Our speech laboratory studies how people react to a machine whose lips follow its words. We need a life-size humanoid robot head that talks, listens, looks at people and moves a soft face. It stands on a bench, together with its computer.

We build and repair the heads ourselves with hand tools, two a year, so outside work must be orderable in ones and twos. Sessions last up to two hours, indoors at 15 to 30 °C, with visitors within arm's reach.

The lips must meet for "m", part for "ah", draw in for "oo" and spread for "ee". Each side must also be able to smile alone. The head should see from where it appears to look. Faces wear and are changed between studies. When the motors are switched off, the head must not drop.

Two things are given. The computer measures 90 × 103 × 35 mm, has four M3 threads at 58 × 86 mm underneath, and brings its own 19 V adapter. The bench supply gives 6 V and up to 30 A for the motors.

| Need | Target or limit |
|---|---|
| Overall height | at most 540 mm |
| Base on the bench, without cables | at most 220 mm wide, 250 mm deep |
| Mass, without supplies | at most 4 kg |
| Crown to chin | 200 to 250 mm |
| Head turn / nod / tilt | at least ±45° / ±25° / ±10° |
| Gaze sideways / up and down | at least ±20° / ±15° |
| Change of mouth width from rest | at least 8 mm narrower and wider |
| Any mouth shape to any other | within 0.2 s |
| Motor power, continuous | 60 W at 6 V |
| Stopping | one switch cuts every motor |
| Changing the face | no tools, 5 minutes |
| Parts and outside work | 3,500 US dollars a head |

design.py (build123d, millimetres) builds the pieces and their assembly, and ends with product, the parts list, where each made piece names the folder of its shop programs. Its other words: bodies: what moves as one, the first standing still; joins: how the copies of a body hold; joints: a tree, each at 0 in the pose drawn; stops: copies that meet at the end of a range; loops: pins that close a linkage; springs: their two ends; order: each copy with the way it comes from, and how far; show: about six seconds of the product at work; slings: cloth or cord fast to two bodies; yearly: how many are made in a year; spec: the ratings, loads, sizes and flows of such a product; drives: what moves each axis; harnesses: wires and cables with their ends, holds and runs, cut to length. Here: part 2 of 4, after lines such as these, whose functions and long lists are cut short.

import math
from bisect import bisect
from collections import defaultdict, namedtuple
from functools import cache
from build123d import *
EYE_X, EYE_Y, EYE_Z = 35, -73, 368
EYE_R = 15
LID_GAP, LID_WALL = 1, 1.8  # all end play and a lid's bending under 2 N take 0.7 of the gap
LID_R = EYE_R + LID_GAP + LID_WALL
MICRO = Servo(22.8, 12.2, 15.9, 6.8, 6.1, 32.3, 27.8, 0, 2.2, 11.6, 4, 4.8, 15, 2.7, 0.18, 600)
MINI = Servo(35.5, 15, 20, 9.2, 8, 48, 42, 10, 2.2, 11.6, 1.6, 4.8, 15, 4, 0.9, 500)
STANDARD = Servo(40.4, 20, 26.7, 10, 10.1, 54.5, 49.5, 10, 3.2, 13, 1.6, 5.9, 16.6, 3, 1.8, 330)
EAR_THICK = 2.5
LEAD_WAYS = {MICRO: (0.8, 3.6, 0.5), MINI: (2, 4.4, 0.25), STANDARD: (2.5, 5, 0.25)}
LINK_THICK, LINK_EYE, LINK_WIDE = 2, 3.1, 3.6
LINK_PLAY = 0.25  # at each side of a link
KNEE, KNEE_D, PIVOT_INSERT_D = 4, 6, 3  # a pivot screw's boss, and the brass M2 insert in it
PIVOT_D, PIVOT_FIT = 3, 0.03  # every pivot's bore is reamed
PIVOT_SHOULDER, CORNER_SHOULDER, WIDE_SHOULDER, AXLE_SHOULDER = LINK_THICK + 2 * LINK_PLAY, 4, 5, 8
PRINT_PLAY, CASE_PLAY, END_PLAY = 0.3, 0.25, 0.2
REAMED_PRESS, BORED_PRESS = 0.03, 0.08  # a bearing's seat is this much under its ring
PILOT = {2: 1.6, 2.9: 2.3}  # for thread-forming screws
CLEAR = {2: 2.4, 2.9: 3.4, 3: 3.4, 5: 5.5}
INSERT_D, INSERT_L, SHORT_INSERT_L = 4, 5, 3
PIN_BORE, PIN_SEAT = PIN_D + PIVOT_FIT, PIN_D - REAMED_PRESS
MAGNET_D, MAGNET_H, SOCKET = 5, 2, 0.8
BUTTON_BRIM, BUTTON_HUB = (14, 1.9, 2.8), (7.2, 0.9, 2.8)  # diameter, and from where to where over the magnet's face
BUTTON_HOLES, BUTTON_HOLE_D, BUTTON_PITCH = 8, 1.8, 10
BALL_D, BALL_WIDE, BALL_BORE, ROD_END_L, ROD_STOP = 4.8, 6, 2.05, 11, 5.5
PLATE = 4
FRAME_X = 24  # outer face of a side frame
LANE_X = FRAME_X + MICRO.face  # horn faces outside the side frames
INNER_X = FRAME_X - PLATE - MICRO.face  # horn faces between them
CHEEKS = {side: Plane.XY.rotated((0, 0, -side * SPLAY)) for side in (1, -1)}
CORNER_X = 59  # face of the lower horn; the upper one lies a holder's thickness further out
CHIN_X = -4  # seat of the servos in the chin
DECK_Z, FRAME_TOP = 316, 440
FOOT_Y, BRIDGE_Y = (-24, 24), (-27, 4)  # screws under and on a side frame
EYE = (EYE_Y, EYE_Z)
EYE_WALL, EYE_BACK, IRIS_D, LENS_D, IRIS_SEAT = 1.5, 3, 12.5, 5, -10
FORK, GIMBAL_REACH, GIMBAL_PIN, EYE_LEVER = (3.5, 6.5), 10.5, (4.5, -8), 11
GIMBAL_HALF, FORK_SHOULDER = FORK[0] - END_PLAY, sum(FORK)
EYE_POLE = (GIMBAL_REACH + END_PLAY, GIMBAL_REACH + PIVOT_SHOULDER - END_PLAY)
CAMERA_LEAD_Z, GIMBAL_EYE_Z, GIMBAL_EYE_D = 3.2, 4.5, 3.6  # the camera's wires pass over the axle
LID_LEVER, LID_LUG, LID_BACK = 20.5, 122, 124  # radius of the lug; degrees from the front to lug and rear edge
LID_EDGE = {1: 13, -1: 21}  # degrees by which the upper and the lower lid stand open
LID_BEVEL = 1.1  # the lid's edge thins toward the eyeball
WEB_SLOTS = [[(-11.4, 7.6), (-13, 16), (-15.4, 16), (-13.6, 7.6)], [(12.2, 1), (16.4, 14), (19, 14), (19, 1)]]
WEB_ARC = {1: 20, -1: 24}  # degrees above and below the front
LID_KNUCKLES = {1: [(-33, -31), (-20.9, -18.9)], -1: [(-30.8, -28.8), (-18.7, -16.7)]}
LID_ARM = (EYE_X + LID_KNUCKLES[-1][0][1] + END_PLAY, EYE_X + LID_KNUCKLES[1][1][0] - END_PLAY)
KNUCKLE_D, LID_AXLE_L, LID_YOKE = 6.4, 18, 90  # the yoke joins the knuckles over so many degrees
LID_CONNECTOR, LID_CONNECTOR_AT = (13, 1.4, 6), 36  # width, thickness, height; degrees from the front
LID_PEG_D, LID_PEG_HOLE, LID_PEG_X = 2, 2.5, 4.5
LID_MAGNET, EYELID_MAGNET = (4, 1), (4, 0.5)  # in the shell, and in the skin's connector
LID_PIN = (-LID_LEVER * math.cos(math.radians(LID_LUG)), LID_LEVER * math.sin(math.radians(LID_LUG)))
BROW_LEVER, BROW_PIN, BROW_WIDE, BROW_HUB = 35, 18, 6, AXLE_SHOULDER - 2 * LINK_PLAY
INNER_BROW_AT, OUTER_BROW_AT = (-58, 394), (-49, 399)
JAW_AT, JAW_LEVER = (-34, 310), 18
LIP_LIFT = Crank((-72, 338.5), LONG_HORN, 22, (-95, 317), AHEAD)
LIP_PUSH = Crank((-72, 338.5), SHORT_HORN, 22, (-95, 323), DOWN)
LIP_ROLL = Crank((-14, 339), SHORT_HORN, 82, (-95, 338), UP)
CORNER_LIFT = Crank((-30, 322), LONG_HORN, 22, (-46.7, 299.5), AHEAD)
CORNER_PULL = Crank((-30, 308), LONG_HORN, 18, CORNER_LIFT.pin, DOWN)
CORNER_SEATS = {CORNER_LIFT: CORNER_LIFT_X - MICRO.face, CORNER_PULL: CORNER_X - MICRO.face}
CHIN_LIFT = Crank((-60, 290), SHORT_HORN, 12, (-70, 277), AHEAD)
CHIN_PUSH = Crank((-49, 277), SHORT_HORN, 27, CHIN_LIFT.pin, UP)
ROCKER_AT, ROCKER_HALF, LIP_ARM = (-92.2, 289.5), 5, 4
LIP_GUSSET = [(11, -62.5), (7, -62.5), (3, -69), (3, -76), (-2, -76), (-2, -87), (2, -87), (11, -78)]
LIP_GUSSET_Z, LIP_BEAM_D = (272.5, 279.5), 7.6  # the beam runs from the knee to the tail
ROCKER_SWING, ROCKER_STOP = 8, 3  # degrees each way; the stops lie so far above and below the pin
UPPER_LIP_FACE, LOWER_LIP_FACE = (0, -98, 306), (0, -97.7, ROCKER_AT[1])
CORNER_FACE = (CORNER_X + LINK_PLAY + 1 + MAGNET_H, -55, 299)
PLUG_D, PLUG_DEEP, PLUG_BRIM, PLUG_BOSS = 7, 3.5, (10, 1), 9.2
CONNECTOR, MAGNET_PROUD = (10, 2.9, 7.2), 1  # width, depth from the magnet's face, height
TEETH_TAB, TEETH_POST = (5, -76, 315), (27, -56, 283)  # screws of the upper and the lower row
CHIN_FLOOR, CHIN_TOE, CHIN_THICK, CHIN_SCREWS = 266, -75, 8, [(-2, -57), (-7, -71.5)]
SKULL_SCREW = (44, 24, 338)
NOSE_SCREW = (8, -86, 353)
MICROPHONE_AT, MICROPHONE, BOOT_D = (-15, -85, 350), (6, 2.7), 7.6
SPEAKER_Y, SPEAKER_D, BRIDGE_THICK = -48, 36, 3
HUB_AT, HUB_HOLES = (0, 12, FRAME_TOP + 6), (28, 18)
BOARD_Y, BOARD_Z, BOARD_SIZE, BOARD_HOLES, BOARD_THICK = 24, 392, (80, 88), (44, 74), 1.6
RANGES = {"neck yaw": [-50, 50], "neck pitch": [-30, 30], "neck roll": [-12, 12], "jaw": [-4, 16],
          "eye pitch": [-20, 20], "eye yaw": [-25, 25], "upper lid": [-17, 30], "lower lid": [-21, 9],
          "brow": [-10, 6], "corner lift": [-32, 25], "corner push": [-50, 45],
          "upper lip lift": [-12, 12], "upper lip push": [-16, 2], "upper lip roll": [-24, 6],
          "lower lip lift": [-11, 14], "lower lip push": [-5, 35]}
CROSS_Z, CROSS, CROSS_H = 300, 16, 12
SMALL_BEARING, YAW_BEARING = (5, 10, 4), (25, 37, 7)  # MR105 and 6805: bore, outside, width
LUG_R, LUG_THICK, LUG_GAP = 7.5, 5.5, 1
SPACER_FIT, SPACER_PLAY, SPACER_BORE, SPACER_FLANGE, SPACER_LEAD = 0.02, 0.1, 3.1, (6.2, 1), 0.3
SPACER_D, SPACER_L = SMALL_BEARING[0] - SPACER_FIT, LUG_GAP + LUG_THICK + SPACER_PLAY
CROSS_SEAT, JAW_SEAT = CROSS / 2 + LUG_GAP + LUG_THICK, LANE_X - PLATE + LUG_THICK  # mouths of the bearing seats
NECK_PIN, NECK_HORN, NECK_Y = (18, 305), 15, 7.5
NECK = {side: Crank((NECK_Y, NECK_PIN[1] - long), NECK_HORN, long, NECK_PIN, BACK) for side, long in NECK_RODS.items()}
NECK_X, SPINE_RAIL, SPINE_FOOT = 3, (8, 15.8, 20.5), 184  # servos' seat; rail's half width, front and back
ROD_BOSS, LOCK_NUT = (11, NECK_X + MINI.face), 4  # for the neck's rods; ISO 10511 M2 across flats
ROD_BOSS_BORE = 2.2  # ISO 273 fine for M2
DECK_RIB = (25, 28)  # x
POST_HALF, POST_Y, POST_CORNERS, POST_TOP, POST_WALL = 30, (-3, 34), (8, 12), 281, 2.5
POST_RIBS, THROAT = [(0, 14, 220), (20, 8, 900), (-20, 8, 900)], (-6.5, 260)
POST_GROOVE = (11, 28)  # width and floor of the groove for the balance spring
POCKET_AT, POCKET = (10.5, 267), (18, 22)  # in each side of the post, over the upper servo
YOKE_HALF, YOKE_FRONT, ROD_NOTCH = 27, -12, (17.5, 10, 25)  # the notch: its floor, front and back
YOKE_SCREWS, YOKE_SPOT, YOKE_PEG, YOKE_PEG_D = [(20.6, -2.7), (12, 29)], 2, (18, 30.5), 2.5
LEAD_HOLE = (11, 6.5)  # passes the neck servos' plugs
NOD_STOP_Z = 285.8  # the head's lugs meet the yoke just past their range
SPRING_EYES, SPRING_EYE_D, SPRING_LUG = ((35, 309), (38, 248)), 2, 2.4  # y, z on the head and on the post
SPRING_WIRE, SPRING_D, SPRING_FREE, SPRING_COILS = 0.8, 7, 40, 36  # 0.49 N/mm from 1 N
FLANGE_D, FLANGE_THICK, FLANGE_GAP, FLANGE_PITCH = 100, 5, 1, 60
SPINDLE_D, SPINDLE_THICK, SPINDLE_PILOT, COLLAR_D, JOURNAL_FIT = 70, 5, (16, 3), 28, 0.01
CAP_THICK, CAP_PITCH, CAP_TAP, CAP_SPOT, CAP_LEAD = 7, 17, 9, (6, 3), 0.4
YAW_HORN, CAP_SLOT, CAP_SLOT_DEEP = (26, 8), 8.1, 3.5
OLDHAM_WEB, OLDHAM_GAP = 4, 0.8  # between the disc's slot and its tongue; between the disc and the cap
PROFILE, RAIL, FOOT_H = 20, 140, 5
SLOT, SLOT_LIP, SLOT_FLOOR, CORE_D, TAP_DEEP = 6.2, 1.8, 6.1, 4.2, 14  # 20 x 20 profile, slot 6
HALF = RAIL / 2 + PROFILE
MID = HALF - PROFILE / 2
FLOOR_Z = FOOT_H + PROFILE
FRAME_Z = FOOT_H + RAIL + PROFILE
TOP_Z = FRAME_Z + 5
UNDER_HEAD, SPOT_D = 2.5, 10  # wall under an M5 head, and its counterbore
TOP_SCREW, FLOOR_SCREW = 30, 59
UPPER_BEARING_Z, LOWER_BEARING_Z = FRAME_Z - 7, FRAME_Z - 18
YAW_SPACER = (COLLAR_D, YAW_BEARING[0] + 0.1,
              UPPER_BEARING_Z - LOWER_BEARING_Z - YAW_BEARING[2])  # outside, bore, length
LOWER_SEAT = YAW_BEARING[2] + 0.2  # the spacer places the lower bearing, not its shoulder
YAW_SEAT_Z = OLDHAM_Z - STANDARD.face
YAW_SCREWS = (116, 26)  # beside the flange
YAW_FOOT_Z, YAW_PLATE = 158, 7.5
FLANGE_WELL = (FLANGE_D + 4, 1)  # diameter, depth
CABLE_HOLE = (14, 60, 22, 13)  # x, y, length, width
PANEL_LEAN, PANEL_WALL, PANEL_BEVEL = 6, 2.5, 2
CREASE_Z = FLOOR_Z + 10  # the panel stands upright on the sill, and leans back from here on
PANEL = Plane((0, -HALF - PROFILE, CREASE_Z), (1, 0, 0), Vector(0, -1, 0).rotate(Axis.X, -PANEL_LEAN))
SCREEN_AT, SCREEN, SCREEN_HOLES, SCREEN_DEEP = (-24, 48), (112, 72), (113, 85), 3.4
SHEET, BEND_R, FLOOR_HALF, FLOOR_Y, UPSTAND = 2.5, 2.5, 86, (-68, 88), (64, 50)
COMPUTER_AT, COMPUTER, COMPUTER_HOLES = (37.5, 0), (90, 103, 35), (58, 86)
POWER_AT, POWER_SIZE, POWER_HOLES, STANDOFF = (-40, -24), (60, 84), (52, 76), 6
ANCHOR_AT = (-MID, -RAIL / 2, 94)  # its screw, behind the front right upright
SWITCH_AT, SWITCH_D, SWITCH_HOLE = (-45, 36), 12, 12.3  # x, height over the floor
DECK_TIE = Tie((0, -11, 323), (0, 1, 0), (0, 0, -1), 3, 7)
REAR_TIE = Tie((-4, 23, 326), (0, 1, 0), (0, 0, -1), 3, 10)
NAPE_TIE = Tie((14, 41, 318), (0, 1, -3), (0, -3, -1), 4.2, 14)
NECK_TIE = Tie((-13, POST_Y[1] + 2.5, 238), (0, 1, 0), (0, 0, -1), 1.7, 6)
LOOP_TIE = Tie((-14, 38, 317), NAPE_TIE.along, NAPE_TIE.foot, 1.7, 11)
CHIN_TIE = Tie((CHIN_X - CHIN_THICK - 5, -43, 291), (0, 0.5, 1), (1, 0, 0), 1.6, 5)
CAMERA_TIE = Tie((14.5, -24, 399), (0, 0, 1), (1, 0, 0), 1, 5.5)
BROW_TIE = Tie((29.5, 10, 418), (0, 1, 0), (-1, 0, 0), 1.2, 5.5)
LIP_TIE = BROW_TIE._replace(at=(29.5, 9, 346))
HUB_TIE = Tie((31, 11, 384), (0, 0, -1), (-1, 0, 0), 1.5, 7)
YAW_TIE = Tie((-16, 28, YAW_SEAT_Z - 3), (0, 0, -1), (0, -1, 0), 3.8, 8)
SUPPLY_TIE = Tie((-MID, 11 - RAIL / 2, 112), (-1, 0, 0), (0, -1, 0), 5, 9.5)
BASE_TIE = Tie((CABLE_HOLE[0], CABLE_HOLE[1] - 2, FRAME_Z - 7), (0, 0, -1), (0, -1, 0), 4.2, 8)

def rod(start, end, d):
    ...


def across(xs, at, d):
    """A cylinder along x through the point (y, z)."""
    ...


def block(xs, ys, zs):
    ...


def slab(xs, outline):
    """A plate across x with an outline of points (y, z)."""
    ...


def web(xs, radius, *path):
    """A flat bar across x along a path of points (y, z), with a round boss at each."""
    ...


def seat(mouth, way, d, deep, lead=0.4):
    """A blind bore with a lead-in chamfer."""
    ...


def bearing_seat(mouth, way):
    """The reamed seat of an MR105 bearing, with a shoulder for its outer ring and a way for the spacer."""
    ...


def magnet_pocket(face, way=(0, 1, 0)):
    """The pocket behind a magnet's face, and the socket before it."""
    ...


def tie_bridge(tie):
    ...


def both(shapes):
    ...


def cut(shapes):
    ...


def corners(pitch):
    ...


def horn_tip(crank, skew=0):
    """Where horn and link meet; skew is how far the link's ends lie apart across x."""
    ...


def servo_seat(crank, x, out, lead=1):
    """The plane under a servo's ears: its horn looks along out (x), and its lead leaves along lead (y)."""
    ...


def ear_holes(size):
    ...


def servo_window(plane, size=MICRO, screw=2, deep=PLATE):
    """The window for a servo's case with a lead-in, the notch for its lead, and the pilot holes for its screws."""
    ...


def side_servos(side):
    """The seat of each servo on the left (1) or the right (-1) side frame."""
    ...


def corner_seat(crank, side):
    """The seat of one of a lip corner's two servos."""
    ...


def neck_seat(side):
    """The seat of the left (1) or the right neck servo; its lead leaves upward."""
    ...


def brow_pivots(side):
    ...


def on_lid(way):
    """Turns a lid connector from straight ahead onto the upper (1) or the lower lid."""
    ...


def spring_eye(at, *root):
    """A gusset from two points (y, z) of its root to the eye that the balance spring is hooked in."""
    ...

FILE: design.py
def cheek_plates():
    """The left cheek, stepped for its two servos."""
    upper, lower = CORNER_SEATS.values()
    step = CORNER_PULL.axis[1] + MICRO.width / 2 + 2 * PRINT_PLAY
    plates = [slab((lower - PLATE, lower), [(-53, 304), (-48, 299.5), (-21, 299.5), (-17, 305), (-17, DECK_Z),
                                            (-53, DECK_Z)]),
              slab((lower - PLATE, upper), [(-53, step), (-17, step), (-17, 325), (-20, 329.5), (-53, 329.5)])]
    return [CHEEKS[1] * plate for plate in plates]


def make_mouth_frame():
    lug, hinge = CROSS / 2 + LUG_GAP, LANE_X - PLATE - LUG_GAP
    x, y, z = TEETH_TAB
    with BuildPart() as frame:
        with BuildSketch(Plane.XY.offset(DECK_Z)) as deck:
            with Locations((0, -6)):
                RectangleRounded(56, 70, 5)
            # way for the leads from the mouth
            Polygon((-23, -42), (23, -42), (14, -18), (-14, -18), align=None, mode=Mode.SUBTRACT)
            fillet(deck.vertices().sort_by_distance((0, -18))[:2], 3)
        extrude(amount=-PLATE)
        add(both([*cheek_plates(), across((FRAME_X - PLATE / 2, hinge), JAW_AT, 8.4)]))
        add(block((-9.5, 9.5), (y, -65), (306, z + 4)))  # ties the cheeks together, and carries the teeth
        add(both(web(ROD_BOSS, 3.2, NECK_PIN, (NECK_PIN[0], DECK_Z - PLATE))))
        add(both([slab(DECK_RIB, [(JAW_AT[0], DECK_Z), (JAW_AT[0], 307), (-18, 305), (NECK_PIN[0], DECK_Z - PLATE),
                                  (NECK_PIN[0], DECK_Z)])]))
        for side in (1, -1):  # pockets for the rods' lock nuts
            with BuildSketch(Plane((side * ROD_BOSS[0], *NECK_PIN), (0, 0, 1), (-side, 0, 0))):
                Circle(3.8)
                RegularPolygon((LOCK_NUT + PRINT_PLAY) / 2, 6, major_radius=False, mode=Mode.SUBTRACT)
            extrude(amount=1.8)
        add([tie_bridge(tie) for tie in (DECK_TIE, REAR_TIE, NAPE_TIE, LOOP_TIE)])
        spring_eye(SPRING_EYES[0], (20, DECK_Z - PLATE), (29, DECK_Z))
        for way in (1, -1):
            ys = (way * lug, way * (lug + LUG_THICK))
            add([rod((0, ys[0], CROSS_Z), (0, ys[1], CROSS_Z), 2 * LUG_R),
                 block((-LUG_R, LUG_R), ys, (CROSS_Z, DECK_Z))])
            cut(bearing_seat((0, ys[1], CROSS_Z), (0, -way, 0)))
        for crank in CORNER_SEATS:
            cut(both(servo_window(corner_seat(crank, 1), deep=PLATE + 1)))
        # Each rod's screw is clamped by its lock nut, so that the neck has no backlash there.
        cut(both([across((hinge - 7.5, hinge), JAW_AT, INSERT_D), across(ROD_BOSS, NECK_PIN, ROD_BOSS_BORE)]))
        cut(both([rod(TEETH_TAB, (x, y + 5.5, z), PILOT[2])]))
        for y in FOOT_Y:
            top = Vector(FRAME_X - PLATE / 2, y, DECK_Z)
            cut(both([rod(top, top - (0, 0, PLATE), CLEAR[2.9]), rod(top - (0, 0, 3), top - (0, 0, 16), 6.2)]))
    return frame.part


def side_frame(side):
    """Carries one eye, its lids and brow levers, and the servos of that side; drawn as the left one."""
    xs = (FRAME_X - PLATE, FRAME_X)
    middle = FRAME_X - PLATE / 2
    inner_boss, outer_boss = (p.X + way * AXLE_SHOULDER / 2 for p, way in zip(brow_pivots(1), (1, -1)))
    posts = [BOARD_Z + way * BOARD_HOLES[1] / 2 for way in (1, -1)]
    windows = [w if side > 0 else w.mirror(Plane.YZ) for plane in side_servos(side).values()
               for w in servo_window(plane)]
    nose, stay, root = Vector(NOSE_SCREW), Vector(SKULL_SCREW), (-56, -51.5)
    with BuildPart() as frame:
        with BuildSketch(Plane.YZ.offset(xs[0])):
            Polygon((-84.5, 330), (-32, 330), (-29, 327), (-29, DECK_Z), (28, DECK_Z), (28, SKULL_SCREW[2]),
                    (15, 345), (15, FRAME_TOP),
                    (-68, FRAME_TOP), (-75, 435), (-81, 421), (-81, 407), (-63, 405), (-63, 380), (EYE_Y, 360),
                    (-80, 348), (-84.5, 346), align=None)
            with Locations(EYE):
                Circle(15.5, mode=Mode.SUBTRACT)
            for at, size in (((-35, 365.8), (24, 9.6)), ((-15, 420.5), (38, 17)), ((-35, 398), (14, 14))):
                with Locations(at):  # ways for the camera's cable and the leads
                    RectangleRounded(*size, 3, mode=Mode.SUBTRACT)
        extrude(amount=PLATE)
        add(block((LID_ARM[0], EYE_X + FORK[1]), root, (EYE_Z - 4, EYE_Z + 3.5)))
        for way in (1, -1):  # fork of the eye's gimbal
            tine, shank = ([EYE_X + way * x for x in xs] for xs in (FORK, (FORK[0], FORK[1] - 0.5)))
            add([across(tine, EYE, KNEE_D), block(shank, (EYE_Y, root[0]), (EYE_Z - 2.4, EYE_Z + 2.4))])
            cut(across(tine, EYE, PIVOT_INSERT_D if way > 0 else PIVOT_D))
        cut(block((EYE_X - FORK[0], EYE_X + 3), root, (EYE_Z - 1, EYE_Z + 4)))
        add([*web(LID_ARM, KNUCKLE_D / 2, (root[0], EYE_Z), EYE),
             block((LID_ARM[0], middle), (root[0], -48), (EYE_Z - 4, EYE_Z + 6))])
        add(web((LID_ARM[0], nose.X + 2), 3, (root[0], EYE_Z), (-68, 356), (nose.Y + 5, nose.Z)))
        add([rod(nose, nose + (0, 8, 0), 6.4), across((inner_boss, middle), INNER_BROW_AT, 7),
             across((middle, outer_boss), OUTER_BROW_AT, 7)])
        add([rod((middle, 12, z), (middle, BOARD_Y, z), 6.4) for z in posts])
        add([rod((middle, y, DECK_Z), (middle, y, DECK_Z + 9), 7) for y in FOOT_Y])
        add([rod((middle, y, FRAME_TOP), (middle, y, FRAME_TOP - 9), 7) for y in BRIDGE_Y])
        add(block((middle, stay.X + 4), (stay.Y - 3.5, stay.Y + 4), (stay.Z - 6, stay.Z)))
        add([tie_bridge(tie) for tie in (CAMERA_TIE, BROW_TIE, LIP_TIE)])
        cut(windows)
        cut([across(LID_ARM, EYE, PIVOT_D - REAMED_PRESS), rod(nose, nose + (0, 6, 0), PILOT[2])])
        cut([across((inner_boss, inner_boss + 6), INNER_BROW_AT, PIVOT_INSERT_D),
             across((outer_boss - 6, outer_boss), OUTER_BROW_AT, PIVOT_INSERT_D)])
        cut([rod((middle, BOARD_Y, z), (middle, BOARD_Y - 9, z), PILOT[2.9]) for z in posts])
        cut([rod((middle, y, DECK_Z), (middle, y, DECK_Z + 7.5), PILOT[2.9]) for y in FOOT_Y])
        cut([rod((middle, y, FRAME_TOP), (middle, y, FRAME_TOP - 7.5), PILOT[2.9]) for y in BRIDGE_Y])
        cut([rod(stay, stay - (0, 0, 6), CLEAR[3]), Pos(stay) * block((-4, 4), (-4, 4), (-6, -3))])
        if side > 0:
            add(tie_bridge(HUB_TIE))
        else:
            mirror(about=Plane.YZ, mode=Mode.REPLACE)
            cup = Vector(MICROPHONE_AT)
            add(rod(cup, cup + (0, 4, 0), BOOT_D + 3))
            cut([*seat(cup, (0, 1, 0), BOOT_D, MICROPHONE[1], 0.3), rod(cup, cup + (0, 4, 0), 4.6)])
    return frame.part


def make_left_frame():
    return side_frame(1)


def make_right_frame():
    return side_frame(-1)


def make_brow_bridge():
    """Ties the side frames together, and carries the speaker and the USB module."""
    studs = [(HUB_AT[0] + x, HUB_AT[1] + y) for x, y in corners(HUB_HOLES)]
    with BuildPart() as bridge:
        with BuildSketch():
            with Locations((0, -12)):
                RectangleRounded(2 * FRAME_X + 4, 76, 5)
        extrude(amount=BRIDGE_THICK)
        add(rod((0, SPEAKER_Y, 0), (0, SPEAKER_Y, BRIDGE_THICK + 1.5), SPEAKER_D + 4))
        add([rod((*p, 0), (*p, HUB_AT[2] - FRAME_TOP), 5) for p in studs])
        cut([*seat((0, SPEAKER_Y, BRIDGE_THICK + 1.5), (0, 0, -1), SPEAKER_D + PRINT_PLAY, 2.5),
             rod((0, SPEAKER_Y, 0), (0, SPEAKER_Y, 3), SPEAKER_D - 5)])
        cut([rod((*p, 0), (*p, 6), PILOT[2]) for p in studs])
        with BuildSketch():
            with Locations((0, -19)):
                RectangleRounded(28, 12, 3)
            with Locations(*[(s * (FRAME_X - PLATE / 2), y) for s in (1, -1) for y in BRIDGE_Y]):
                Circle(CLEAR[2.9] / 2)
        extrude(amount=BRIDGE_THICK, mode=Mode.SUBTRACT)
    return bridge.part


# ---------------------------------------------------------------- eyes, lids and brows
def make_eyeball():
    inside = EYE_R - EYE_WALL
    with BuildPart() as room:
        with BuildSketch():
            Circle(inside)
            Rectangle(2 * inside, EYE_R, align=(Align.CENTER, Align.MIN))
            split(bisect_by=Plane.YZ)
        revolve(axis=Axis.Y)
        cut(rod((0, IRIS_SEAT + 1.2, 0), (0, -EYE_R, 0), IRIS_D + 3))
        cut(both([block((EYE_LEVER - 2.4, EYE_R), (-2.6, EYE_BACK), (BALL_WIDE / 2, EYE_R))]))  # lugs for the yaw rod
        cut([rod((0, 0, way * EYE_POLE[0]), (0, 0, way * EYE_R), 7.6) for way in (1, -1)])
    with BuildPart() as ball:
        Sphere(EYE_R, rotation=(90, 0, 45))
        cut([room.part, block((-20, 20), (EYE_BACK, 20), (-20, 20))])
        cut(both([block((EYE_LEVER - 2.6, 20), (-2.4, 20), (-20, BALL_WIDE / 2))]))
        # The lugs' rear edge is bevelled, since the rod rises toward it when the eye looks up.
        cut(both([slab((EYE_LEVER - 2.6, 20), [(EYE_BACK - 1.5, BALL_WIDE / 2), (EYE_BACK, BALL_WIDE / 2),
                                               (EYE_BACK, BALL_WIDE / 2 + 1.5)])]))
        cut([rod((0, IRIS_SEAT, 0), (0, -20, 0), IRIS_D + PRINT_PLAY), rod((0, 0, 0), (0, -20, 0), 9)])
        cut([rod((0, 0, -20), (0, 0, 20), PIVOT_D), *both([rod((EYE_LEVER, 0, 0), (EYE_LEVER, 0, 7.5), PILOT[2])])])
        for way in (1, -1):  # the screws' heads lie sunk in the poles
            with BuildSketch(Plane.XY.offset(way * EYE_POLE[1])):
                SlotCenterPoint((0, EYE_BACK), (0, 0), 5)
            extrude(amount=way * 3, mode=Mode.SUBTRACT)
        with BuildSketch():  # room for the pitch link when the eye looks aside
            Polygon((4, EYE_BACK), (EYE_LEVER - 2.6, -2.4), (EYE_LEVER - 2.6, EYE_BACK), align=None)
            mirror(about=Plane.YZ)
        extrude(amount=EYE_R, dir=(0, 0, -1), mode=Mode.SUBTRACT)
    return ball.part


def make_iris():
    """Holds the camera's lens in the pupil."""
    with BuildPart() as iris:
        Sphere(EYE_R, rotation=(90, 0, 0))
        add(rod((0, IRIS_SEAT, 0), (0, -20, 0), IRIS_D), mode=Mode.INTERSECT)
        cut(seat((0, IRIS_SEAT, 0), (0, -1, 0), LENS_D + PRINT_PLAY, 8, 0.3))
    return iris.part


def make_eye_gimbal():
    """A bar that turns on the fork's axle, with an insert at each end for the eyeball and one for the pitch link."""
    xs = (EYE_X - LANE_X, LANE_X - EYE_X)
    with BuildPart() as gimbal:
        add([across(xs, GIMBAL_PIN, KNEE_D), block((-GIMBAL_HALF, GIMBAL_HALF), (-3, 3), (-EYE_R, EYE_R))])
        Box(2 * EYE_R, 2 * EYE_R, 2 * GIMBAL_REACH, mode=Mode.INTERSECT)
        cut([across(xs, (0, 0), PIVOT_D), across(xs, GIMBAL_PIN, PIVOT_INSERT_D)])
        for way in (1, -1):
            cut(seat((0, way * 3, GIMBAL_EYE_Z), (0, -way, 0), GIMBAL_EYE_D, 3))
            cut(rod((0, 0, way * GIMBAL_REACH), (0, 0, way * (GIMBAL_REACH - SHORT_INSERT_L - 0.3)), PIVOT_INSERT_D))
    return gimbal.part


def lid_pegs(d, start):
    return both([rod((LID_PEG_X, -start, 0), (LID_PEG_X, -LID_R - 0.1, 0), d)])


def lid_magnet_pocket():
    """From its floor in the lid's shell to its floor in the connector."""
    return rod((0, LID_MAGNET[1] - LID_R, 0), (0, -EYELID_MAGNET[1] - LID_R, 0), LID_MAGNET[0] + PRINT_PLAY)


def lid(way, side):
    """An upper (way 1) or lower lid: a shell round the eyeball, with a yoke to its two knuckles toward the nose."""
    (far, near), edge = LID_KNUCKLES[way], Vector(0, -1, 0).rotate(Axis.X, -way * LID_EDGE[way])
    pin, clear = (LID_PIN[0], way * LID_PIN[1]), KNUCKLE_D / 2 + 0.5
    shuts = RANGES["upper lid"][1] if way > 0 else -RANGES["lower lid"][0]
    start, axis = Plane((0, 0, 0), (1, 0, 0), Vector(1, 0, 0).cross(edge)), Axis((0, 0, 0), (-way, 0, 0))
    with BuildPart() as shell:
        with BuildSketch(start):
            Circle(LID_R)
            Circle(LID_R - LID_WALL, mode=Mode.SUBTRACT)
            with Locations((0, 1.5)):
                Rectangle(60, 30, align=(Align.CENTER, Align.MAX), mode=Mode.SUBTRACT)
            Rectangle(30, clear, align=(Align.MAX, Align.MIN), mode=Mode.SUBTRACT)
        revolve(axis=axis, revolution_arc=LID_BACK - LID_EDGE[way])
        bevel = Plane((0, 0, 0), -edge, start.z_dir * -way).offset(-1)
        add(Solid.make_cone(LID_R - LID_BEVEL - 1, LID_R - LID_BEVEL + 19, 20, bevel), mode=Mode.INTERSECT)
        with BuildSketch(start):
            Polygon((far[0], clear), (-10, clear), (-10, 10.5), (-14, 10.5), (-21, 8.5), (far[0], 7), align=None)
            for low, high in (far, near):
                with Locations((low, 2)):
                    Rectangle(high - low, 3, align=Align.MIN)
            Circle(LID_R - LID_WALL, mode=Mode.SUBTRACT)
        revolve(axis=axis, revolution_arc=LID_YOKE)
        cut([Solid.revolve(start * Face(Wire.make_polygon(outline)), WEB_ARC[way] + shuts - LID_EDGE[way] + 2, axis)
             for outline in WEB_SLOTS])
        add([across(knuckle, (0, 0), KNUCKLE_D) for knuckle in (far, near)])
        add(web((0, LANE_X - EYE_X), KNEE_D / 2, pin, (0.55 * pin[0], 0.85 * pin[1])))
        Sphere(LID_R - LID_WALL, rotation=(0, 90, 90), mode=Mode.SUBTRACT)
        cut([across((far[0], near[1]), (0, 0), PIVOT_D + PIVOT_FIT), across((0, 10), pin, PIVOT_INSERT_D)])
        cut(across((LANE_X - EYE_X, 10), pin, 2 * LINK_EYE + 0.8))  # room for the link's eye
        cut([on_lid(way) * hole for hole in (lid_magnet_pocket(), *lid_pegs(LID_PEG_HOLE, EYE_R / 2))])
        if side < 0:
            mirror(about=Plane.YZ, mode=Mode.REPLACE)
    return shell.part


def make_left_upper_lid():
    return lid(1, 1)


def make_right_upper_lid():
    return lid(1, -1)


def make_left_lower_lid():
    return lid(-1, 1)


def make_right_lower_lid():
    return lid(-1, -1)


def make_brow_lever():
    xs, hub, half = (-BROW_WIDE / 2, BROW_WIDE / 2), BROW_HUB / 2, CONNECTOR[2] / 2
    with BuildPart() as lever:
        add([across((-hub, hub), (0, 0), 7), across(xs, (-BROW_PIN, 0), KNEE_D),
             block(xs, (1 - BROW_LEVER, 0), (-1.8, 1.8))])
        add(block((-4, 4), (-BROW_LEVER - SOCKET, 4 - BROW_LEVER), (-half, half)))
        cut([across((-hub, hub), (0, 0), PIVOT_D), across(xs, (-BROW_PIN, 0), PIVOT_INSERT_D)])
        cut(magnet_pocket((0, -BROW_LEVER, 0)))
    return lever.part


# ---------------------------------------------------------------- lips
def make_skin_connector():
    with BuildPart() as connector:
        with BuildSketch(Plane.XZ.offset(MAGNET_PROUD)):
            RectangleRounded(CONNECTOR[0], CONNECTOR[2], 1)
        extrude(amount=CONNECTOR[1] - MAGNET_PROUD)
        cut(magnet_pocket((0, 0, 0), (0, -1, 0)))
    return connector.part


def make_corner_connector():
    """Its brim is glued into the skin; z = 0 is its magnet's face."""
    neck = PLUG_DEEP + END_PLAY
    with BuildPart() as connector:
        add([rod((0, 0, END_PLAY), (0, 0, neck), PLUG_D), rod((0, 0, neck), (0, 0, neck + PLUG_BRIM[1]), PLUG_BRIM[0])])
        cut(magnet_pocket((0, 0, 0), (0, 0, 1)))
    return connector.part


def make_lid_connector():
    """Glued into the skin's eyelid; a magnet holds it on the lid shell, which draws it along by two pegs."""
    wide, thick, high = LID_CONNECTOR
    with BuildPart() as connector:
        Sphere(LID_R + thick)
        Sphere(LID_R, mode=Mode.SUBTRACT)
        add(block((-wide / 2, wide / 2), (-2 * LID_R, 0), (-high / 2, high / 2)), mode=Mode.INTERSECT)
        add(lid_pegs(LID_PEG_D, LID_R - LID_WALL - 0.2))
        cut(lid_magnet_pocket())
    return connector.part


def make_skin_button():
    """Holds one of the magnets that keep the face on; the skin is cast round its pierced brim."""
    with BuildPart() as button:
        add([rod((0, 0, low), (0, 0, top), d) for d, low, top in (BUTTON_BRIM, BUTTON_HUB)])
        cut(magnet_pocket((0, 0, 0), (0, 0, 1)))
        with PolarLocations(BUTTON_PITCH / 2, BUTTON_HOLES):
            Hole(BUTTON_HOLE_D / 2)
    return button.part


def lip_pad(y, z):
    """The front of a lip's holder, round the magnet whose face lies at y, z."""
    wide, deep, high = CONNECTOR
    return block((-wide / 2, wide / 2), (y - SOCKET, y + deep), (z - high / 2, z + high / 2))


def make_upper_lip_holder():
    half, (_, y, z) = INNER_X - PIVOT_SHOULDER, UPPER_LIP_FACE
    pins = [crank.pin for crank in (LIP_LIFT, LIP_PUSH, LIP_ROLL)]
    with BuildPart() as holder:
        add(web((-half, half), KNEE_D / 2, *pins))
        add([block((-half, half), (y + 0.5, y + CONNECTOR[1]), (z, pins[0][1])), lip_pad(y, z)])
        cut([magnet_pocket(UPPER_LIP_FACE), *(across((-half, half), pin, PIVOT_INSERT_D) for pin in pins)])
    return holder.part


def tail_lane(face, shoulder):
    """From where to where across x a holder's tail rides on its horn."""
    return face + LINK_PLAY, face + shoulder - LINK_PLAY


def corner_holder(side):
    tail, knee, (floor, *socket) = horn_tip(CORNER_PULL), CORNER_LIFT.pin, CORNER_FACE
    lane = tail_lane(CORNER_X, CORNER_SHOULDER)
    with BuildPart() as holder:
        add([*web(lane, 3.2, tail, knee, socket), across((lane[0], floor + PLUG_DEEP), socket, PLUG_BOSS)])
        cut([across(lane, tail, PIVOT_D), across(lane, knee, PIVOT_INSERT_D), magnet_pocket(CORNER_FACE, (1, 0, 0))])
        cut(seat((floor + PLUG_DEEP, *socket), (-1, 0, 0), PLUG_D + END_PLAY, PLUG_DEEP, 0.3))
        if side < 0:
            mirror(about=Plane.YZ, mode=Mode.REPLACE)
    return holder.part


def make_left_corner_holder():
    return corner_holder(1)


def make_right_corner_holder():
    return corner_holder(-1)


def make_chin_bracket():
    """Carries the lower lip's two servos in the jaw: a deep frame, since their links twist it."""
    xs, (y, z), (back, low) = (CHIN_X - CHIN_THICK, CHIN_X), CHIN_LIFT.axis, CHIN_PUSH.axis
    outline = [(-82, 298), (-82, 272), (CHIN_TOE, CHIN_FLOOR), (-41, CHIN_FLOOR), (-37.5, 269.5), (-37.5, 295),
               (-41, 298)]
    with BuildPart() as bracket:
        add([slab(xs, outline), block((CHIN_X, 2), (-73, -52), (CHIN_FLOOR, CHIN_FLOOR + 4.6))])
        # It is thinner where it passes behind the teeth and under the cheek.
        cut(slab((xs[0], CHIN_X - PLATE), [(-82, 282), (-80.5, 284), (-80.5, 296), (-53, 296), (-51, 298), (-82, 298)]))
        add(tie_bridge(CHIN_TIE))
        for crank in (CHIN_LIFT, CHIN_PUSH):
            cut(servo_window(servo_seat(crank, CHIN_X, 1), deep=PLATE + 1))
        cut(block(xs, (back + MICRO.near - MICRO.length - LEAD_WAYS[MICRO][2], y + MICRO.near + CASE_PLAY),
                  (low, z)))  # no wall between the two cases
        cut([rod((*p, CHIN_FLOOR), (*p, CHIN_FLOOR + 5.5), PILOT[2]) for p in CHIN_SCREWS])
    return bracket.part

def make_lower_lip_holder():
    tail, knee, face = horn_tip(CHIN_PUSH), CHIN_LIFT.pin, CHIN_X + MICRO.face
    step, elbow = (knee[0] + 7.5, knee[1]), (knee[0] - 10, knee[1])
    lane, inner, arm = tail_lane(face, WIDE_SHOULDER), (face - KNEE, face), (-LIP_ARM / 2, LIP_ARM / 2)
    (y, z), swing = ROCKER_AT, math.radians(ROCKER_SWING)
    stop = (y - LOWER_LIP_FACE[1] - CONNECTOR[1] - ROCKER_STOP * math.sin(swing)) / math.cos(swing)
    with BuildPart() as holder:
        with BuildSketch(Plane.XY.offset(LIP_GUSSET_Z[0])):
            Polygon(*LIP_GUSSET, align=None)
        extrude(amount=LIP_GUSSET_Z[1] - LIP_GUSSET_Z[0])
        add([*web(inner, LIP_BEAM_D / 2, knee, step), across((inner[0], lane[1]), step, LIP_BEAM_D)])
        add(web(lane, LIP_BEAM_D / 2, step, tail))
        add(web(arm, 2.1, elbow, (-91, 277), ROCKER_AT))
        add(block(arm, (y - stop, y + 1), (z - ROCKER_STOP, z + ROCKER_STOP)))  # its front edges stop the rocker
        cut([across(lane, tail, PIVOT_D), across((0, face), knee, PIVOT_INSERT_D), across(arm, ROCKER_AT, PIN_BORE)])
    return holder.part


def make_lower_lip_rocker():
    """Turns between two stops on the holder's tip, so that the lip rolls outward as it rises."""
    face = LOWER_LIP_FACE[1] - ROCKER_AT[0]
    with BuildPart() as rocker:
        add([lip_pad(face, 0), *both(web((LIP_ARM / 2 + PRINT_PLAY, ROCKER_HALF), 2.3, (0, 0), (face + 2.5, 0)))])
        cut([magnet_pocket((0, face, 0)), across((-ROCKER_HALF, ROCKER_HALF), (0, 0), PIN_SEAT)])
    return rocker.part


def make_link(length):
    """A flat link with two reamed eyes."""
    with BuildPart() as link:
        with BuildSketch() as outline:
            with Locations((0, 0), (length, 0)):
                Circle(LINK_EYE)
            Rectangle(length, LINK_WIDE, align=(Align.MIN, Align.CENTER))
            fillet([v for v in outline.vertices() if 0 < v.X < length], 2)
        extrude(amount=LINK_THICK)
        with Locations((0, 0), (length, 0)):
            Hole(PIVOT_D / 2)
    return link.part


# ---------------------------------------------------------------- neck
def make_neck_cross():
    with BuildPart() as cross:
        Box(CROSS, CROSS, CROSS_H)
        cut([across((-CROSS, CROSS), (0, 0), 3), rod((0, -CROSS, 0), (0, CROSS, 0), 3)])  # M3
    return cross.part


def make_bearing_spacer():
    """A flanged bush. It is pushed through its bearing from outside once the joint is together, and screwed fast."""
    flange, thick = SPACER_FLANGE
    with BuildPart() as spacer:
        add([rod((0, 0, 0), (0, 0, SPACER_L), SPACER_D), rod((0, 0, 0), (0, 0, -thick), flange)])
        chamfer(spacer.edges().sort_by(Axis.Z)[-1], SPACER_LEAD)
        Hole(SPACER_BORE / 2)
    return spacer.part


def make_yaw_spacer():
    """Lets the cap clamp both inner rings without loading the balls."""
    outside, bore, length = YAW_SPACER
    return make_round(outside, length, bore)


def post_form(depth):
    """The ribbed column, depth under its outside."""
    (front, back), (wide, groove), floor = POST_Y, POST_GROOVE, TOP_Z + FLANGE_GAP + FLANGE_THICK
    with BuildPart() as column:
        with BuildSketch(Plane.XY.offset(floor)) as section:
            with Locations((0, (front + back) / 2)):
                Rectangle(2 * (POST_HALF - depth), back - front - 2 * depth)
            for end, radius in zip((0, -1), POST_CORNERS):
                fillet(section.vertices().group_by(Axis.Y)[end], radius - depth)
            with Locations((0, back)):
                RectangleRounded(wide + 2 * depth, 2 * (back - groove + depth), 2 + depth, mode=Mode.SUBTRACT)
            fillet(section.vertices().group_by(Axis.Y)[-1].sort_by_distance((0, back))[:2], 1)
        extrude(amount=POST_TOP - floor)
        for x, radius, sweep in POST_RIBS:
            rib = Solid.make_torus(sweep + radius, radius - depth, Plane((x, THROAT[0] - sweep, THROAT[1]), (0, 0, 1),
                                                                         (1, 0, 0)))
            add(rib & block((-POST_HALF, POST_HALF), (-FLANGE_D / 2, NECK_Y), (floor, POST_TOP)))
    return column.part


def make_post():
    foot, column, hollow = TOP_Z + FLANGE_GAP, post_form(0), post_form(POST_WALL)
    floor, groove, eye = foot + FLANGE_THICK, POST_GROOVE[1], SPRING_EYES[1]
    with BuildPart() as room:
        add(hollow)
        for p in (*YOKE_SCREWS, YOKE_PEG):
            cut(both([rod((*p, POST_TOP - 8), (*p, POST_TOP), 2 * INSERT_D)]))
    with BuildPart() as post:
        with BuildSketch(Plane.XY.offset(foot)):
            Circle(FLANGE_D / 2)
        extrude(amount=FLANGE_THICK)
        fillet(post.edges().sort_by(Axis.Z)[-1], 2)
        add(column)
        cut(room.part)
        with BuildSketch(Plane.YZ), Locations(POCKET_AT):
            RectangleRounded(*POCKET, 1)
        extrude(amount=FLANGE_D, both=True, mode=Mode.SUBTRACT)
        with BuildSketch(Plane.XZ.offset(-POST_Y[1])), Locations((NECK_TIE.at[0], NECK_TIE.at[2] + 1)):
            RectangleRounded(*LEAD_HOLE, 2.5)
        extrude(amount=POST_WALL + 1, mode=Mode.SUBTRACT)
        add(tie_bridge(NECK_TIE))
        spring_eye(eye, (groove, eye[1] + 3), (groove, eye[1] - 9))
        cut(both([rod((*p, POST_TOP), (*p, POST_TOP - INSERT_L - 1), INSERT_D) for p in YOKE_SCREWS]))
        cut(both(seat((*YOKE_PEG, POST_TOP), (0, 0, -1), YOKE_PEG_D + END_PLAY, YOKE_PEG_D + 0.5)))
        cut(seat((0, 0, foot), (0, 0, 1), SPINDLE_PILOT[0] + PRINT_PLAY, FLANGE_THICK))
        with Locations((0, 0, floor)), PolarLocations(FLANGE_PITCH / 2, 4, 45):
            add([rod((0, 0, 0), (0, 0, -deep), d) for d, deep in ((CLEAR[3], FLANGE_THICK), (6.2, 2))],
                mode=Mode.SUBTRACT)
    return post.part


def make_neck_yoke():
    """Caps the post and carries the cross; its spine hangs in the post with the neck's two servos."""
    lug, (half, front, back), (floor, *notch) = (CROSS / 2 + LUG_GAP, CROSS_SEAT), SPINE_RAIL, ROD_NOTCH
    with BuildPart() as yoke:
        with BuildSketch(Plane.XY.offset(POST_TOP)):
            with Locations((0, POST_Y[1])):
                RectangleRounded(2 * YOKE_HALF, POST_Y[1] - YOKE_FRONT, 8, align=(Align.CENTER, Align.MAX))
                RectangleRounded(POST_GROOVE[0], 2 * (POST_Y[1] - POST_GROOVE[1]), 2, mode=Mode.SUBTRACT)
            with Locations((0, sum(notch) / 2)), GridLocations(2 * POST_HALF, 0, 2, 1):
                RectangleRounded(2 * (POST_HALF - floor), notch[1] - notch[0], 2, mode=Mode.SUBTRACT)
        extrude(amount=NOD_STOP_Z - POST_TOP)
        with Locations(*[(s * x, y, NOD_STOP_Z) for s in (1, -1) for x, y in YOKE_SCREWS]):
            CounterBoreHole(CLEAR[3] / 2, 3.1, YOKE_SPOT)
        add(both([across(lug, (0, CROSS_Z), 2 * LUG_R),
                  slab(lug, [(-9, NOD_STOP_Z), (9, NOD_STOP_Z), (LUG_R - 0.1, CROSS_Z), (0.1 - LUG_R, CROSS_Z)])]))
        cut(both(bearing_seat((CROSS_SEAT, 0, CROSS_Z), (-1, 0, 0))))
        add(both([rod((*YOKE_PEG, POST_TOP), (*YOKE_PEG, POST_TOP - YOKE_PEG_D), YOKE_PEG_D)]))
        add([block((-NECK_X, NECK_X), (NECK_Y - MINI.width / 2, back), (SPINE_FOOT, POST_TOP)),
             block((-half, half), (front, back), (SPINE_FOOT, POST_TOP))])
        for side in NECK:
            cut(servo_window(neck_seat(side), MINI, 2, 2 * NECK_X))
    return yoke.part


def spindle_profile():
    """Radius and height of each corner, from the journal's end to the pilot's; z = 0 is the collar's face."""
    journal, pilot = (YAW_BEARING[0] - JOURNAL_FIT) / 2, SPINDLE_PILOT[0] / 2
    end, top = LOWER_BEARING_Z + 0.5 - FRAME_Z, TOP_Z + FLANGE_GAP - FRAME_Z
    under, tip = top - SPINDLE_THICK, top + SPINDLE_PILOT[1]
    return [(journal - 0.5, end), (journal, end + 0.5), (journal, 0), (COLLAR_D / 2, 0), (COLLAR_D / 2, under),
            (SPINDLE_D / 2, under), (SPINDLE_D / 2, top), (pilot, top), (pilot, tip - 0.5), (pilot - 0.5, tip)]


def make_neck_spindle():
    profile = spindle_profile()
    end = profile[0][1]
    with BuildPart() as spindle:
        with BuildSketch(Plane.XZ):
            Polygon((0, end), *profile, (0, profile[-1][1]), align=None)
        revolve(axis=Axis.Z)
        with PolarLocations(FLANGE_PITCH / 2, 4, 45):
            Hole(3 / 2)  # M3
        cut(both([rod((CAP_PITCH / 2, 0, end), (CAP_PITCH / 2, 0, end + deep), d)
                  for d, deep in ((3, CAP_TAP), (2.5, CAP_TAP + 2))]))
    return spindle.part


def make_spindle_cap():
    """Clamps the neck bearings' inner rings on the spindle, and takes the Oldham disc's tongue in its slot."""
    with BuildPart() as cap:
        Cylinder(COLLAR_D / 2, CAP_THICK, align=(Align.CENTER, Align.CENTER, Align.MIN))
        Box(CAP_SLOT, COLLAR_D, 2 * CAP_SLOT_DEEP, mode=Mode.SUBTRACT)
        chamfer(cap.edges().filter_by(Axis.Y).group_by(Axis.Z)[0], CAP_LEAD)
        with Locations(Plane.YX), Locations((0, CAP_PITCH / 2), (0, -CAP_PITCH / 2)):
            CounterBoreHole(CLEAR[3] / 2, CAP_SPOT[0] / 2, CAP_SPOT[1])
    return cap.part


def make_oldham_disc():
    """Slides along x on the yaw servo's horn and along y in the cap, so that the servo's shaft carries torque only."""
    with BuildPart() as disc:
        add(rod((0, 0, -STANDARD.horn), (0, 0, OLDHAM_WEB + CAP_SLOT_DEEP), COLLAR_D))
        cut(block((-COLLAR_D, COLLAR_D), (-CAP_SLOT / 2, CAP_SLOT / 2), (-STANDARD.horn, 0)))
        chamfer(disc.edges().filter_by(Axis.X).group_by(Axis.Z)[0], CAP_LEAD)
        cut(both([block((YAW_HORN[1] / 2, COLLAR_D), (-COLLAR_D, COLLAR_D), (OLDHAM_WEB, OLDHAM_WEB + CAP_SLOT_DEEP))]))
    return disc.part


def yaw_seat():
    return Plane((0, 0, YAW_SEAT_Z), (0, 1, 0), (0, 0, 1))


def make_yaw_bracket():
    (x, y), z = (pitch / 2 + 5 for pitch in YAW_SCREWS), YAW_FOOT_Z
    with BuildPart() as bracket:
        add([block((-27, 27), (-40, 20), (YAW_SEAT_Z - YAW_PLATE, YAW_SEAT_Z)), tie_bridge(YAW_TIE)])
        add(both([slab((24, 27), [(-40, YAW_SEAT_Z), (20, YAW_SEAT_Z), (y, z), (-y, z)]),
                  block((24, x), (-y, y), (z - PLATE, z))]))
        add([rod((*p, z), (*p, FRAME_Z), 8) for p in corners(YAW_SCREWS)])
        cut(servo_window(yaw_seat(), STANDARD, 2.9, YAW_PLATE))
        cut([rod((*p, FRAME_Z), (*p, z - PLATE), PILOT[2.9]) for p in corners(YAW_SCREWS)])
    return bracket.part


# ---------------------------------------------------------------- base
def profile_outline():
    """The 20 x 20 profile with four T-slots."""
    face, lip, floor = PROFILE / 2, PROFILE / 2 - SLOT_LIP, PROFILE / 2 - SLOT_FLOOR
    half = [(face, face - 0.8), (face, SLOT / 2), (lip, SLOT / 2), (lip, 5.5), (lip - 1.6, 5.5), (floor, 2.8)]
    side = [(u, -v) for u, v in half] + half[::-1]
    return [(c * u - s * v, s * u + c * v) for c, s in ((1, 0), (0, 1), (-1, 0), (0, -1)) for u, v in side]


def profile_bar(length, tapped=(), crossed=(), sunk=False):
    """A length of profile along z, with M5 in the ends named (1, -1) and holes along y at the heights named."""
    with BuildPart() as bar:
        with BuildSketch():
            Polygon(*profile_outline(), align=None)
            Circle(CORE_D / 2, mode=Mode.SUBTRACT)
        extrude(amount=length / 2, both=True)
        for end in tapped:
            cut(rod((0, 0, end * length / 2), (0, 0, end * (length / 2 - TAP_DEEP)), 5))
        for z in crossed:
            cut(rod((0, -PROFILE, z), (0, PROFILE, z), CLEAR[5]))
            if sunk:
                cut(rod((0, PROFILE / 2, z), (0, PROFILE / 2 - SLOT_FLOOR, z), SPOT_D))
    return bar.part


def make_rail():
    return profile_bar(RAIL, tapped=(1, -1))


def make_upright():
    return profile_bar(RAIL, tapped=(1,), crossed=((PROFILE - RAIL) / 2,))


def make_sill():
    return profile_bar(2 * HALF, crossed=(MID, -MID), sunk=True)


def top_screws():
    return corners((2 * MID, 2 * TOP_SCREW)) + corners((2 * TOP_SCREW, 2 * MID))


def make_top_plate():
    _, outside, wide = YAW_BEARING
    with BuildPart() as plate:
        with BuildSketch(Plane.XY.offset(FRAME_Z)):
            Rectangle(2 * HALF, 2 * HALF)
            with Locations(CABLE_HOLE[:2]):
                SlotOverall(*CABLE_HOLE[2:], mode=Mode.SUBTRACT)
        extrude(amount=TOP_Z - FRAME_Z)
        fillet([edge for face in plate.faces() for wire in face.inner_wires() for edge in wire.edges()], 1.5)
        add([rod((0, 0, FRAME_Z), (0, 0, FRAME_Z - 4), 88), rod((0, 0, FRAME_Z), (0, 0, LOWER_BEARING_Z), outside + 9)])
        add([tie_bridge(BASE_TIE), Pos(BASE_TIE.at) * block((-2, 2), (-9.5, -4.8), (0, 8))])
        cut([rod((0, 0, FRAME_Z), (0, 0, TOP_Z), SPINDLE_D + 2),
             rod((0, 0, TOP_Z), (0, 0, LOWER_BEARING_Z), outside - 3)])
        for mouth, way, deep in ((FRAME_Z, -1, wide), (LOWER_BEARING_Z, 1, LOWER_SEAT)):
            cut(seat((0, 0, mouth), (0, 0, way), outside - BORED_PRESS, deep))
        cut(rod((0, 0, TOP_Z), (0, 0, TOP_Z - FLANGE_WELL[1]), FLANGE_WELL[0]))
        with Locations(*[(*p, TOP_Z) for p in corners(YAW_SCREWS)]):
            CounterBoreHole(CLEAR[2.9] / 2, 3.1, TOP_Z - FRAME_Z - UNDER_HEAD)
        with Locations(*[(*p, TOP_Z) for p in top_screws()]):
            CounterBoreHole(CLEAR[5] / 2, SPOT_D / 2, TOP_Z - FRAME_Z - UNDER_HEAD)
    return plate.part


def make_front_panel():
    front, lean = -HALF - PROFILE, math.tan(math.radians(PANEL_LEAN))
    screen, screw = PANEL * Pos(*SCREEN_AT), Vector(0, -HALF, FRAME_Z - PROFILE / 2)
    low, high, back = FLOOR_Z + 3, FRAME_Z - PROFILE - 2, -PANEL_WALL - SCREEN_DEEP
    with BuildPart() as panel:
        with BuildSketch(Plane.YZ) as side:
            Polygon((front, FLOOR_Z), (-HALF, FLOOR_Z), (-HALF, TOP_Z), (front + lean * (TOP_Z - CREASE_Z), TOP_Z),
                    (front, CREASE_Z), align=None)
            fillet(side.vertices().group_by(Axis.Y)[-1].sort_by(Axis.X)[0], 3)
        extrude(amount=HALF, both=True)
        rims = [edge for end in panel.faces().filter_by(Axis.X) for edge in end.edges()]
        chamfer([edge for edge in rims if edge.center().Y < -HALF - 1 and edge.center().Z > low], PANEL_BEVEL)
        hollow = [(-HALF, low), (-HALF, high),
                  *((front + PANEL_WALL + lean * max(z - CREASE_Z, 0), z) for z in (high, CREASE_Z, low))]
        cut(slab((PANEL_WALL - HALF, HALF - PANEL_WALL), hollow))
        add(block((-60, 60), (front + 7.1, front + 12.9),
                  (FLOOR_Z - 3, FLOOR_Z)))  # tongue in the sill's slot
        add([screen * rod((*p, -1), (*p, back), 6) for p in corners(SCREEN_HOLES)])
        cut([screen * rod((*p, -1), (*p, back), PILOT[2]) for p in corners(SCREEN_HOLES)])
        with BuildSketch(PANEL), Locations(SCREEN_AT):
            Rectangle(SCREEN[0] + 0.6, SCREEN[1] + 0.6)
        extrude(amount=PANEL_WALL + 1, both=True, mode=Mode.SUBTRACT)
        cut([rod(screw, screw - (0, 10, 0), CLEAR[5]), rod(screw - (0, UNDER_HEAD, 0), screw - (0, 10, 0), SPOT_D)])
    return panel.part


def make_cable_anchor():
    """Takes the pull of the servos' supply cable where it leaves the base."""
    at = Pos(ANCHOR_AT)
    with BuildPart() as anchor:
        with BuildSketch(Plane(ANCHOR_AT, (1, 0, 0), (0, -1, 0))):
            with Locations((0, 9)):
                RectangleRounded(PROFILE - 2, 34, 3)
        extrude(amount=-UNDER_HEAD)
        add([tie_bridge(SUPPLY_TIE),
             at * block((PRINT_PLAY - SLOT / 2, SLOT / 2 - PRINT_PLAY), (-SLOT_LIP, 0), (8, 24))])  # keyed in the slot
        cut(at * rod((0, 0, 0), (0, UNDER_HEAD, 0), CLEAR[5]))
    return anchor.part


def floor_holes():
    """x, y and diameter: to the rails, under the computer, and under the power board."""
    patterns = (((0, 0), (2 * MID, 2 * FLOOR_SCREW), CLEAR[5]), (COMPUTER_AT, COMPUTER_HOLES, CLEAR[3]),
                (POWER_AT, POWER_HOLES, CLEAR[3]))
    return [(at[0] + x, at[1] + y, d) for at, pitch, d in patterns for x, y in corners(pitch)]


def make_floor():
    front, back = FLOOR_Y
    with BuildPart() as floor:
        with BuildSketch(Plane.YZ) as side:
            Polygon((front, 0), (back, 0), (back, UPSTAND[1]), (back - SHEET, UPSTAND[1]), (back - SHEET, SHEET),
                    (front, SHEET), align=None)
            fillet(side.vertices().sort_by_distance((back - SHEET, SHEET))[0], BEND_R)
            fillet(side.vertices().sort_by_distance((back, 0))[0], BEND_R + SHEET)
        extrude(amount=UPSTAND[0], both=True)
        add(block((-FLOOR_HALF, FLOOR_HALF), (front, -front), (0, SHEET)))
        cut([rod((x, y, 0), (x, y, SHEET), d) for x, y, d in floor_holes()])
        cut(rod((SWITCH_AT[0], back, SWITCH_AT[1]), (SWITCH_AT[0], back - SHEET, SWITCH_AT[1]), SWITCH_HOLE))
    return floor.part


def bare_board(size, holes):
    with BuildPart() as board:
        with BuildSketch():
            Rectangle(*size)
            with Locations(*corners(holes)):
                Circle(3.2 / 2, mode=Mode.SUBTRACT)
        extrude(amount=BOARD_THICK)
    return board.part


def make_servo_board():
    return bare_board(BOARD_SIZE, BOARD_HOLES)


def make_power_board():
    return bare_board(POWER_SIZE, POWER_HOLES)


# ---------------------------------------------------------------- bought units
def make_servo_case(size):
    middle = size.near - size.length / 2
    with BuildPart() as case:
        with BuildSketch(Plane.XY.offset(-size.down)), Locations((middle, 0)):
            RectangleRounded(size.length, size.width, 0.6)
        extrude(amount=size.down + size.up)
        with BuildSketch():
            with Locations((middle, 0)):
                RectangleRounded(size.ears, size.width, 1)
            with Locations(*ear_holes(size)):
                Circle(size.hole / 2, mode=Mode.SUBTRACT)
        extrude(amount=EAR_THICK)
        with BuildSketch(Plane.XY.offset(size.up)):
            Circle(size.collar / 2)
            with Locations((-size.collar / 2 - 0.8, 0)):
                Circle(2.8)  # cover of the last gear
        extrude(amount=size.collar_h)
        with Locations((0, 0, size.up + size.collar_h)):
            Hole(size.spline / 2 + 0.05, 4)
    return case.part


def make_servo_output(size, reach):
    """The splined shaft with its horn screwed on; with no reach, the straight double horn."""
    top = size.up + size.collar_h
    with BuildPart() as output:
        add([rod((0, 0, top - 3.9), (0, 0, top + 1), size.spline), rod((0, 0, top + 0.3), (0, 0, size.face), 7.2)])
        with BuildSketch(Plane.XY.offset(size.face)):
            if reach:
                Polygon((0, -3.5), (reach, -2.5), (reach, 2.5), (0, 3.5), align=None)
                with Locations((reach, 0)):
                    Circle(2.5)
                    Circle(2 / 2, mode=Mode.SUBTRACT)  # M2
            else:
                SlotOverall(*YAW_HORN)
        extrude(amount=-size.horn)
        cut(rod((0, 0, size.face), (0, 0, size.face - 1.2), 4.2))
        add(rod((0, 0, size.face - 0.3), (0, 0, size.face - 1.2), 3.4))  # the horn's screw
    return output.part


def make_rod_end():
    with BuildPart() as end:
        Cylinder(3.3, 2.2)
        add([block((0, 5), (-1.5, 1.5), (-1.1, 1.1)), across((4.5, ROD_END_L), (0, 0), 3.8)])
        Sphere(BALL_D / 2 + 0.03, mode=Mode.SUBTRACT)
        cut(across((ROD_STOP - 0.7, ROD_END_L), (0, 0), 2))
    return end.part


def make_rod_end_ball():
    with BuildPart() as ball:
        Sphere(BALL_D / 2)
        Cylinder(1.35, BALL_WIDE)
        add(rod((0, 0, -BALL_WIDE / 2), (0, 0, 0.5 - BALL_WIDE / 2), 4.4))  # its flange
        Hole(BALL_BORE / 2)
    return ball.part


def spring_ends():
    """Where the spring's hooks bear in their eyes, on the head and on the post."""
    top, low = (Vector(0, *eye) for eye in SPRING_EYES)
    way = (top - low).normalized() * (SPRING_EYE_D / 2 - 0.03)
    return top - way, low + way


def make_balance_spring():
    top, low = spring_ends()
    length, bore = (top - low).length, SPRING_D - 2 * SPRING_WIRE
    with BuildPart() as spring:
        add(rod((0, 0, bore), (0, 0, length - bore), SPRING_D))
        Hole(bore / 2)
        with Locations(*[Plane.XZ.shift_origin((0, 0, z)) for z in (bore / 2, length - bore / 2)]):
            Torus((bore + SPRING_WIRE) / 2, SPRING_WIRE / 2)
        add([across((-bore / 2 - 0.3, bore / 2 + 0.3), (0, z), 0.7) for z in (bore + 0.5, length - bore - 0.5)])
    return spring.part


def make_camera():
    with BuildPart() as camera:
        add([rod((0, 0.4 - EYE_R, 0), (0, IRIS_SEAT, 0), LENS_D), rod((0, IRIS_SEAT, 0), (0, IRIS_SEAT + 3.5, 0), 8)])
    return camera.part


def make_speaker():
    rim = SPEAKER_D / 2
    with BuildPart() as speaker:
        with BuildSketch(Plane.XZ):
            Polygon((0, 1), (6, 2), (rim - 2.4, 0), (rim, 0), (rim, 1.5), (14.5, 3.7), (8, 3.7), (8, 5.5), (0, 5.5),
                    align=None)
        revolve(axis=Axis.Z)
    return speaker.part


def make_usb_module():
    with BuildPart() as module:
        add([block((-18, 18), (-12, 12), (0, BOARD_THICK)), block((-11, 11), (-12, 12), (BOARD_THICK, 5.5))])
        add(block((-18, 18), (-5, 5), (BOARD_THICK, 5.5)))  # sockets on all four edges
        cut([rod((*p, 0), (*p, BOARD_THICK), 2.2) for p in corners(HUB_HOLES)])
    return module.part


def make_screen():
    back = -PANEL_WALL - SCREEN_DEEP
    with BuildPart() as screen:
        Box(*SCREEN, PANEL_WALL + 1, align=(Align.CENTER, Align.CENTER, Align.MAX))
        add([block((-60, 60), (-38.5, 38.5), (back, -PANEL_WALL - 0.2)),
             block((-60.5, 60.5), (-46.5, 46.5), (back - BOARD_THICK, back))])
        add(block((-5, 40), (4, 16), (back - 8, back)))  # HDMI and USB sockets
        cut([rod((*p, 0), (*p, back - 3), 2.4) for p in corners(SCREEN_HOLES)])
    return screen.part


def make_computer():
    wide, long, high = COMPUTER
    with BuildPart() as computer:
        with BuildSketch():
            RectangleRounded(wide, long, 4)
        extrude(amount=8)
        add([block((wide / 2 - 18, wide / 2), (y - 8, y + 8), (8, 24)) for y in (-40, -19, 2, 22, 40)])  # sockets
        add([block((-40, 5), (-32, 32), (8, high)),
             block((-30, 22), (long / 2 - 8, long / 2 - 3), (8, 16))])  # cooler, pins
        cut([block((-40, 5), (y - 1, y + 1), (16, high - 8)) for y in range(-28, 29, 4)])
        cut(rod((-17.5, 0, high), (-17.5, 0, high - 6), 38))
        add(rod((-17.5, 0, high - 1), (-17.5, 0, high - 6), 18))
        cut([rod((*p, 0), (*p, 7), 3) for p in corners(COMPUTER_HOLES)])
    return computer.part


def make_switch():
    with BuildPart() as switch:
        add([block((-14, 14), (-8, 8), (-18, 0)), rod((0, 0, 0), (0, 0, 10), SWITCH_D)])
        add([block((x - 0.4, x + 0.4), (-3.15, 3.15), (-27, -18)) for x in (-9, 9)])  # 6.3 tabs
        cut([block((-2.05, 2.05), (-3.2, 3.2), (3.5, 10)), across((-4, 4), (0, 6), 2.1)])
    return switch.part


def make_switch_lever():
    with BuildPart() as lever:
        add([across((-2, 2), (0, 0), 4.6), across((-3.9, 3.9), (0, 0), 2), rod((0, 0, 0), (0, 0, 19), 3.6)])
    return lever.part


def make_corner_cube():
    with BuildPart() as cube:
        Box(PROFILE, PROFILE, PROFILE)
        for way in map(Vector, ((1, 0, 0), (0, 1, 0), (0, 0, 1))):
            cut([rod(way * -PROFILE, way * PROFILE, CLEAR[5]),
                 rod(way * (UNDER_HEAD - PROFILE / 2), way * PROFILE, 10 + 0.1 * way.Z - 0.1 * way.X)])
    return cube.part


def make_slot_nut():
    """z = 0 is the profile's face, and x runs along the slot."""
    half = [(2.9, -0.6), (2.9, -SLOT_LIP), (5, -SLOT_LIP), (5, -3.2), (3, -5.2)]
    with BuildPart() as nut:
        add(slab((-5, 5), half + [(-y, z) for y, z in half[::-1]]))
        Hole(5 / 2)
    return nut.part
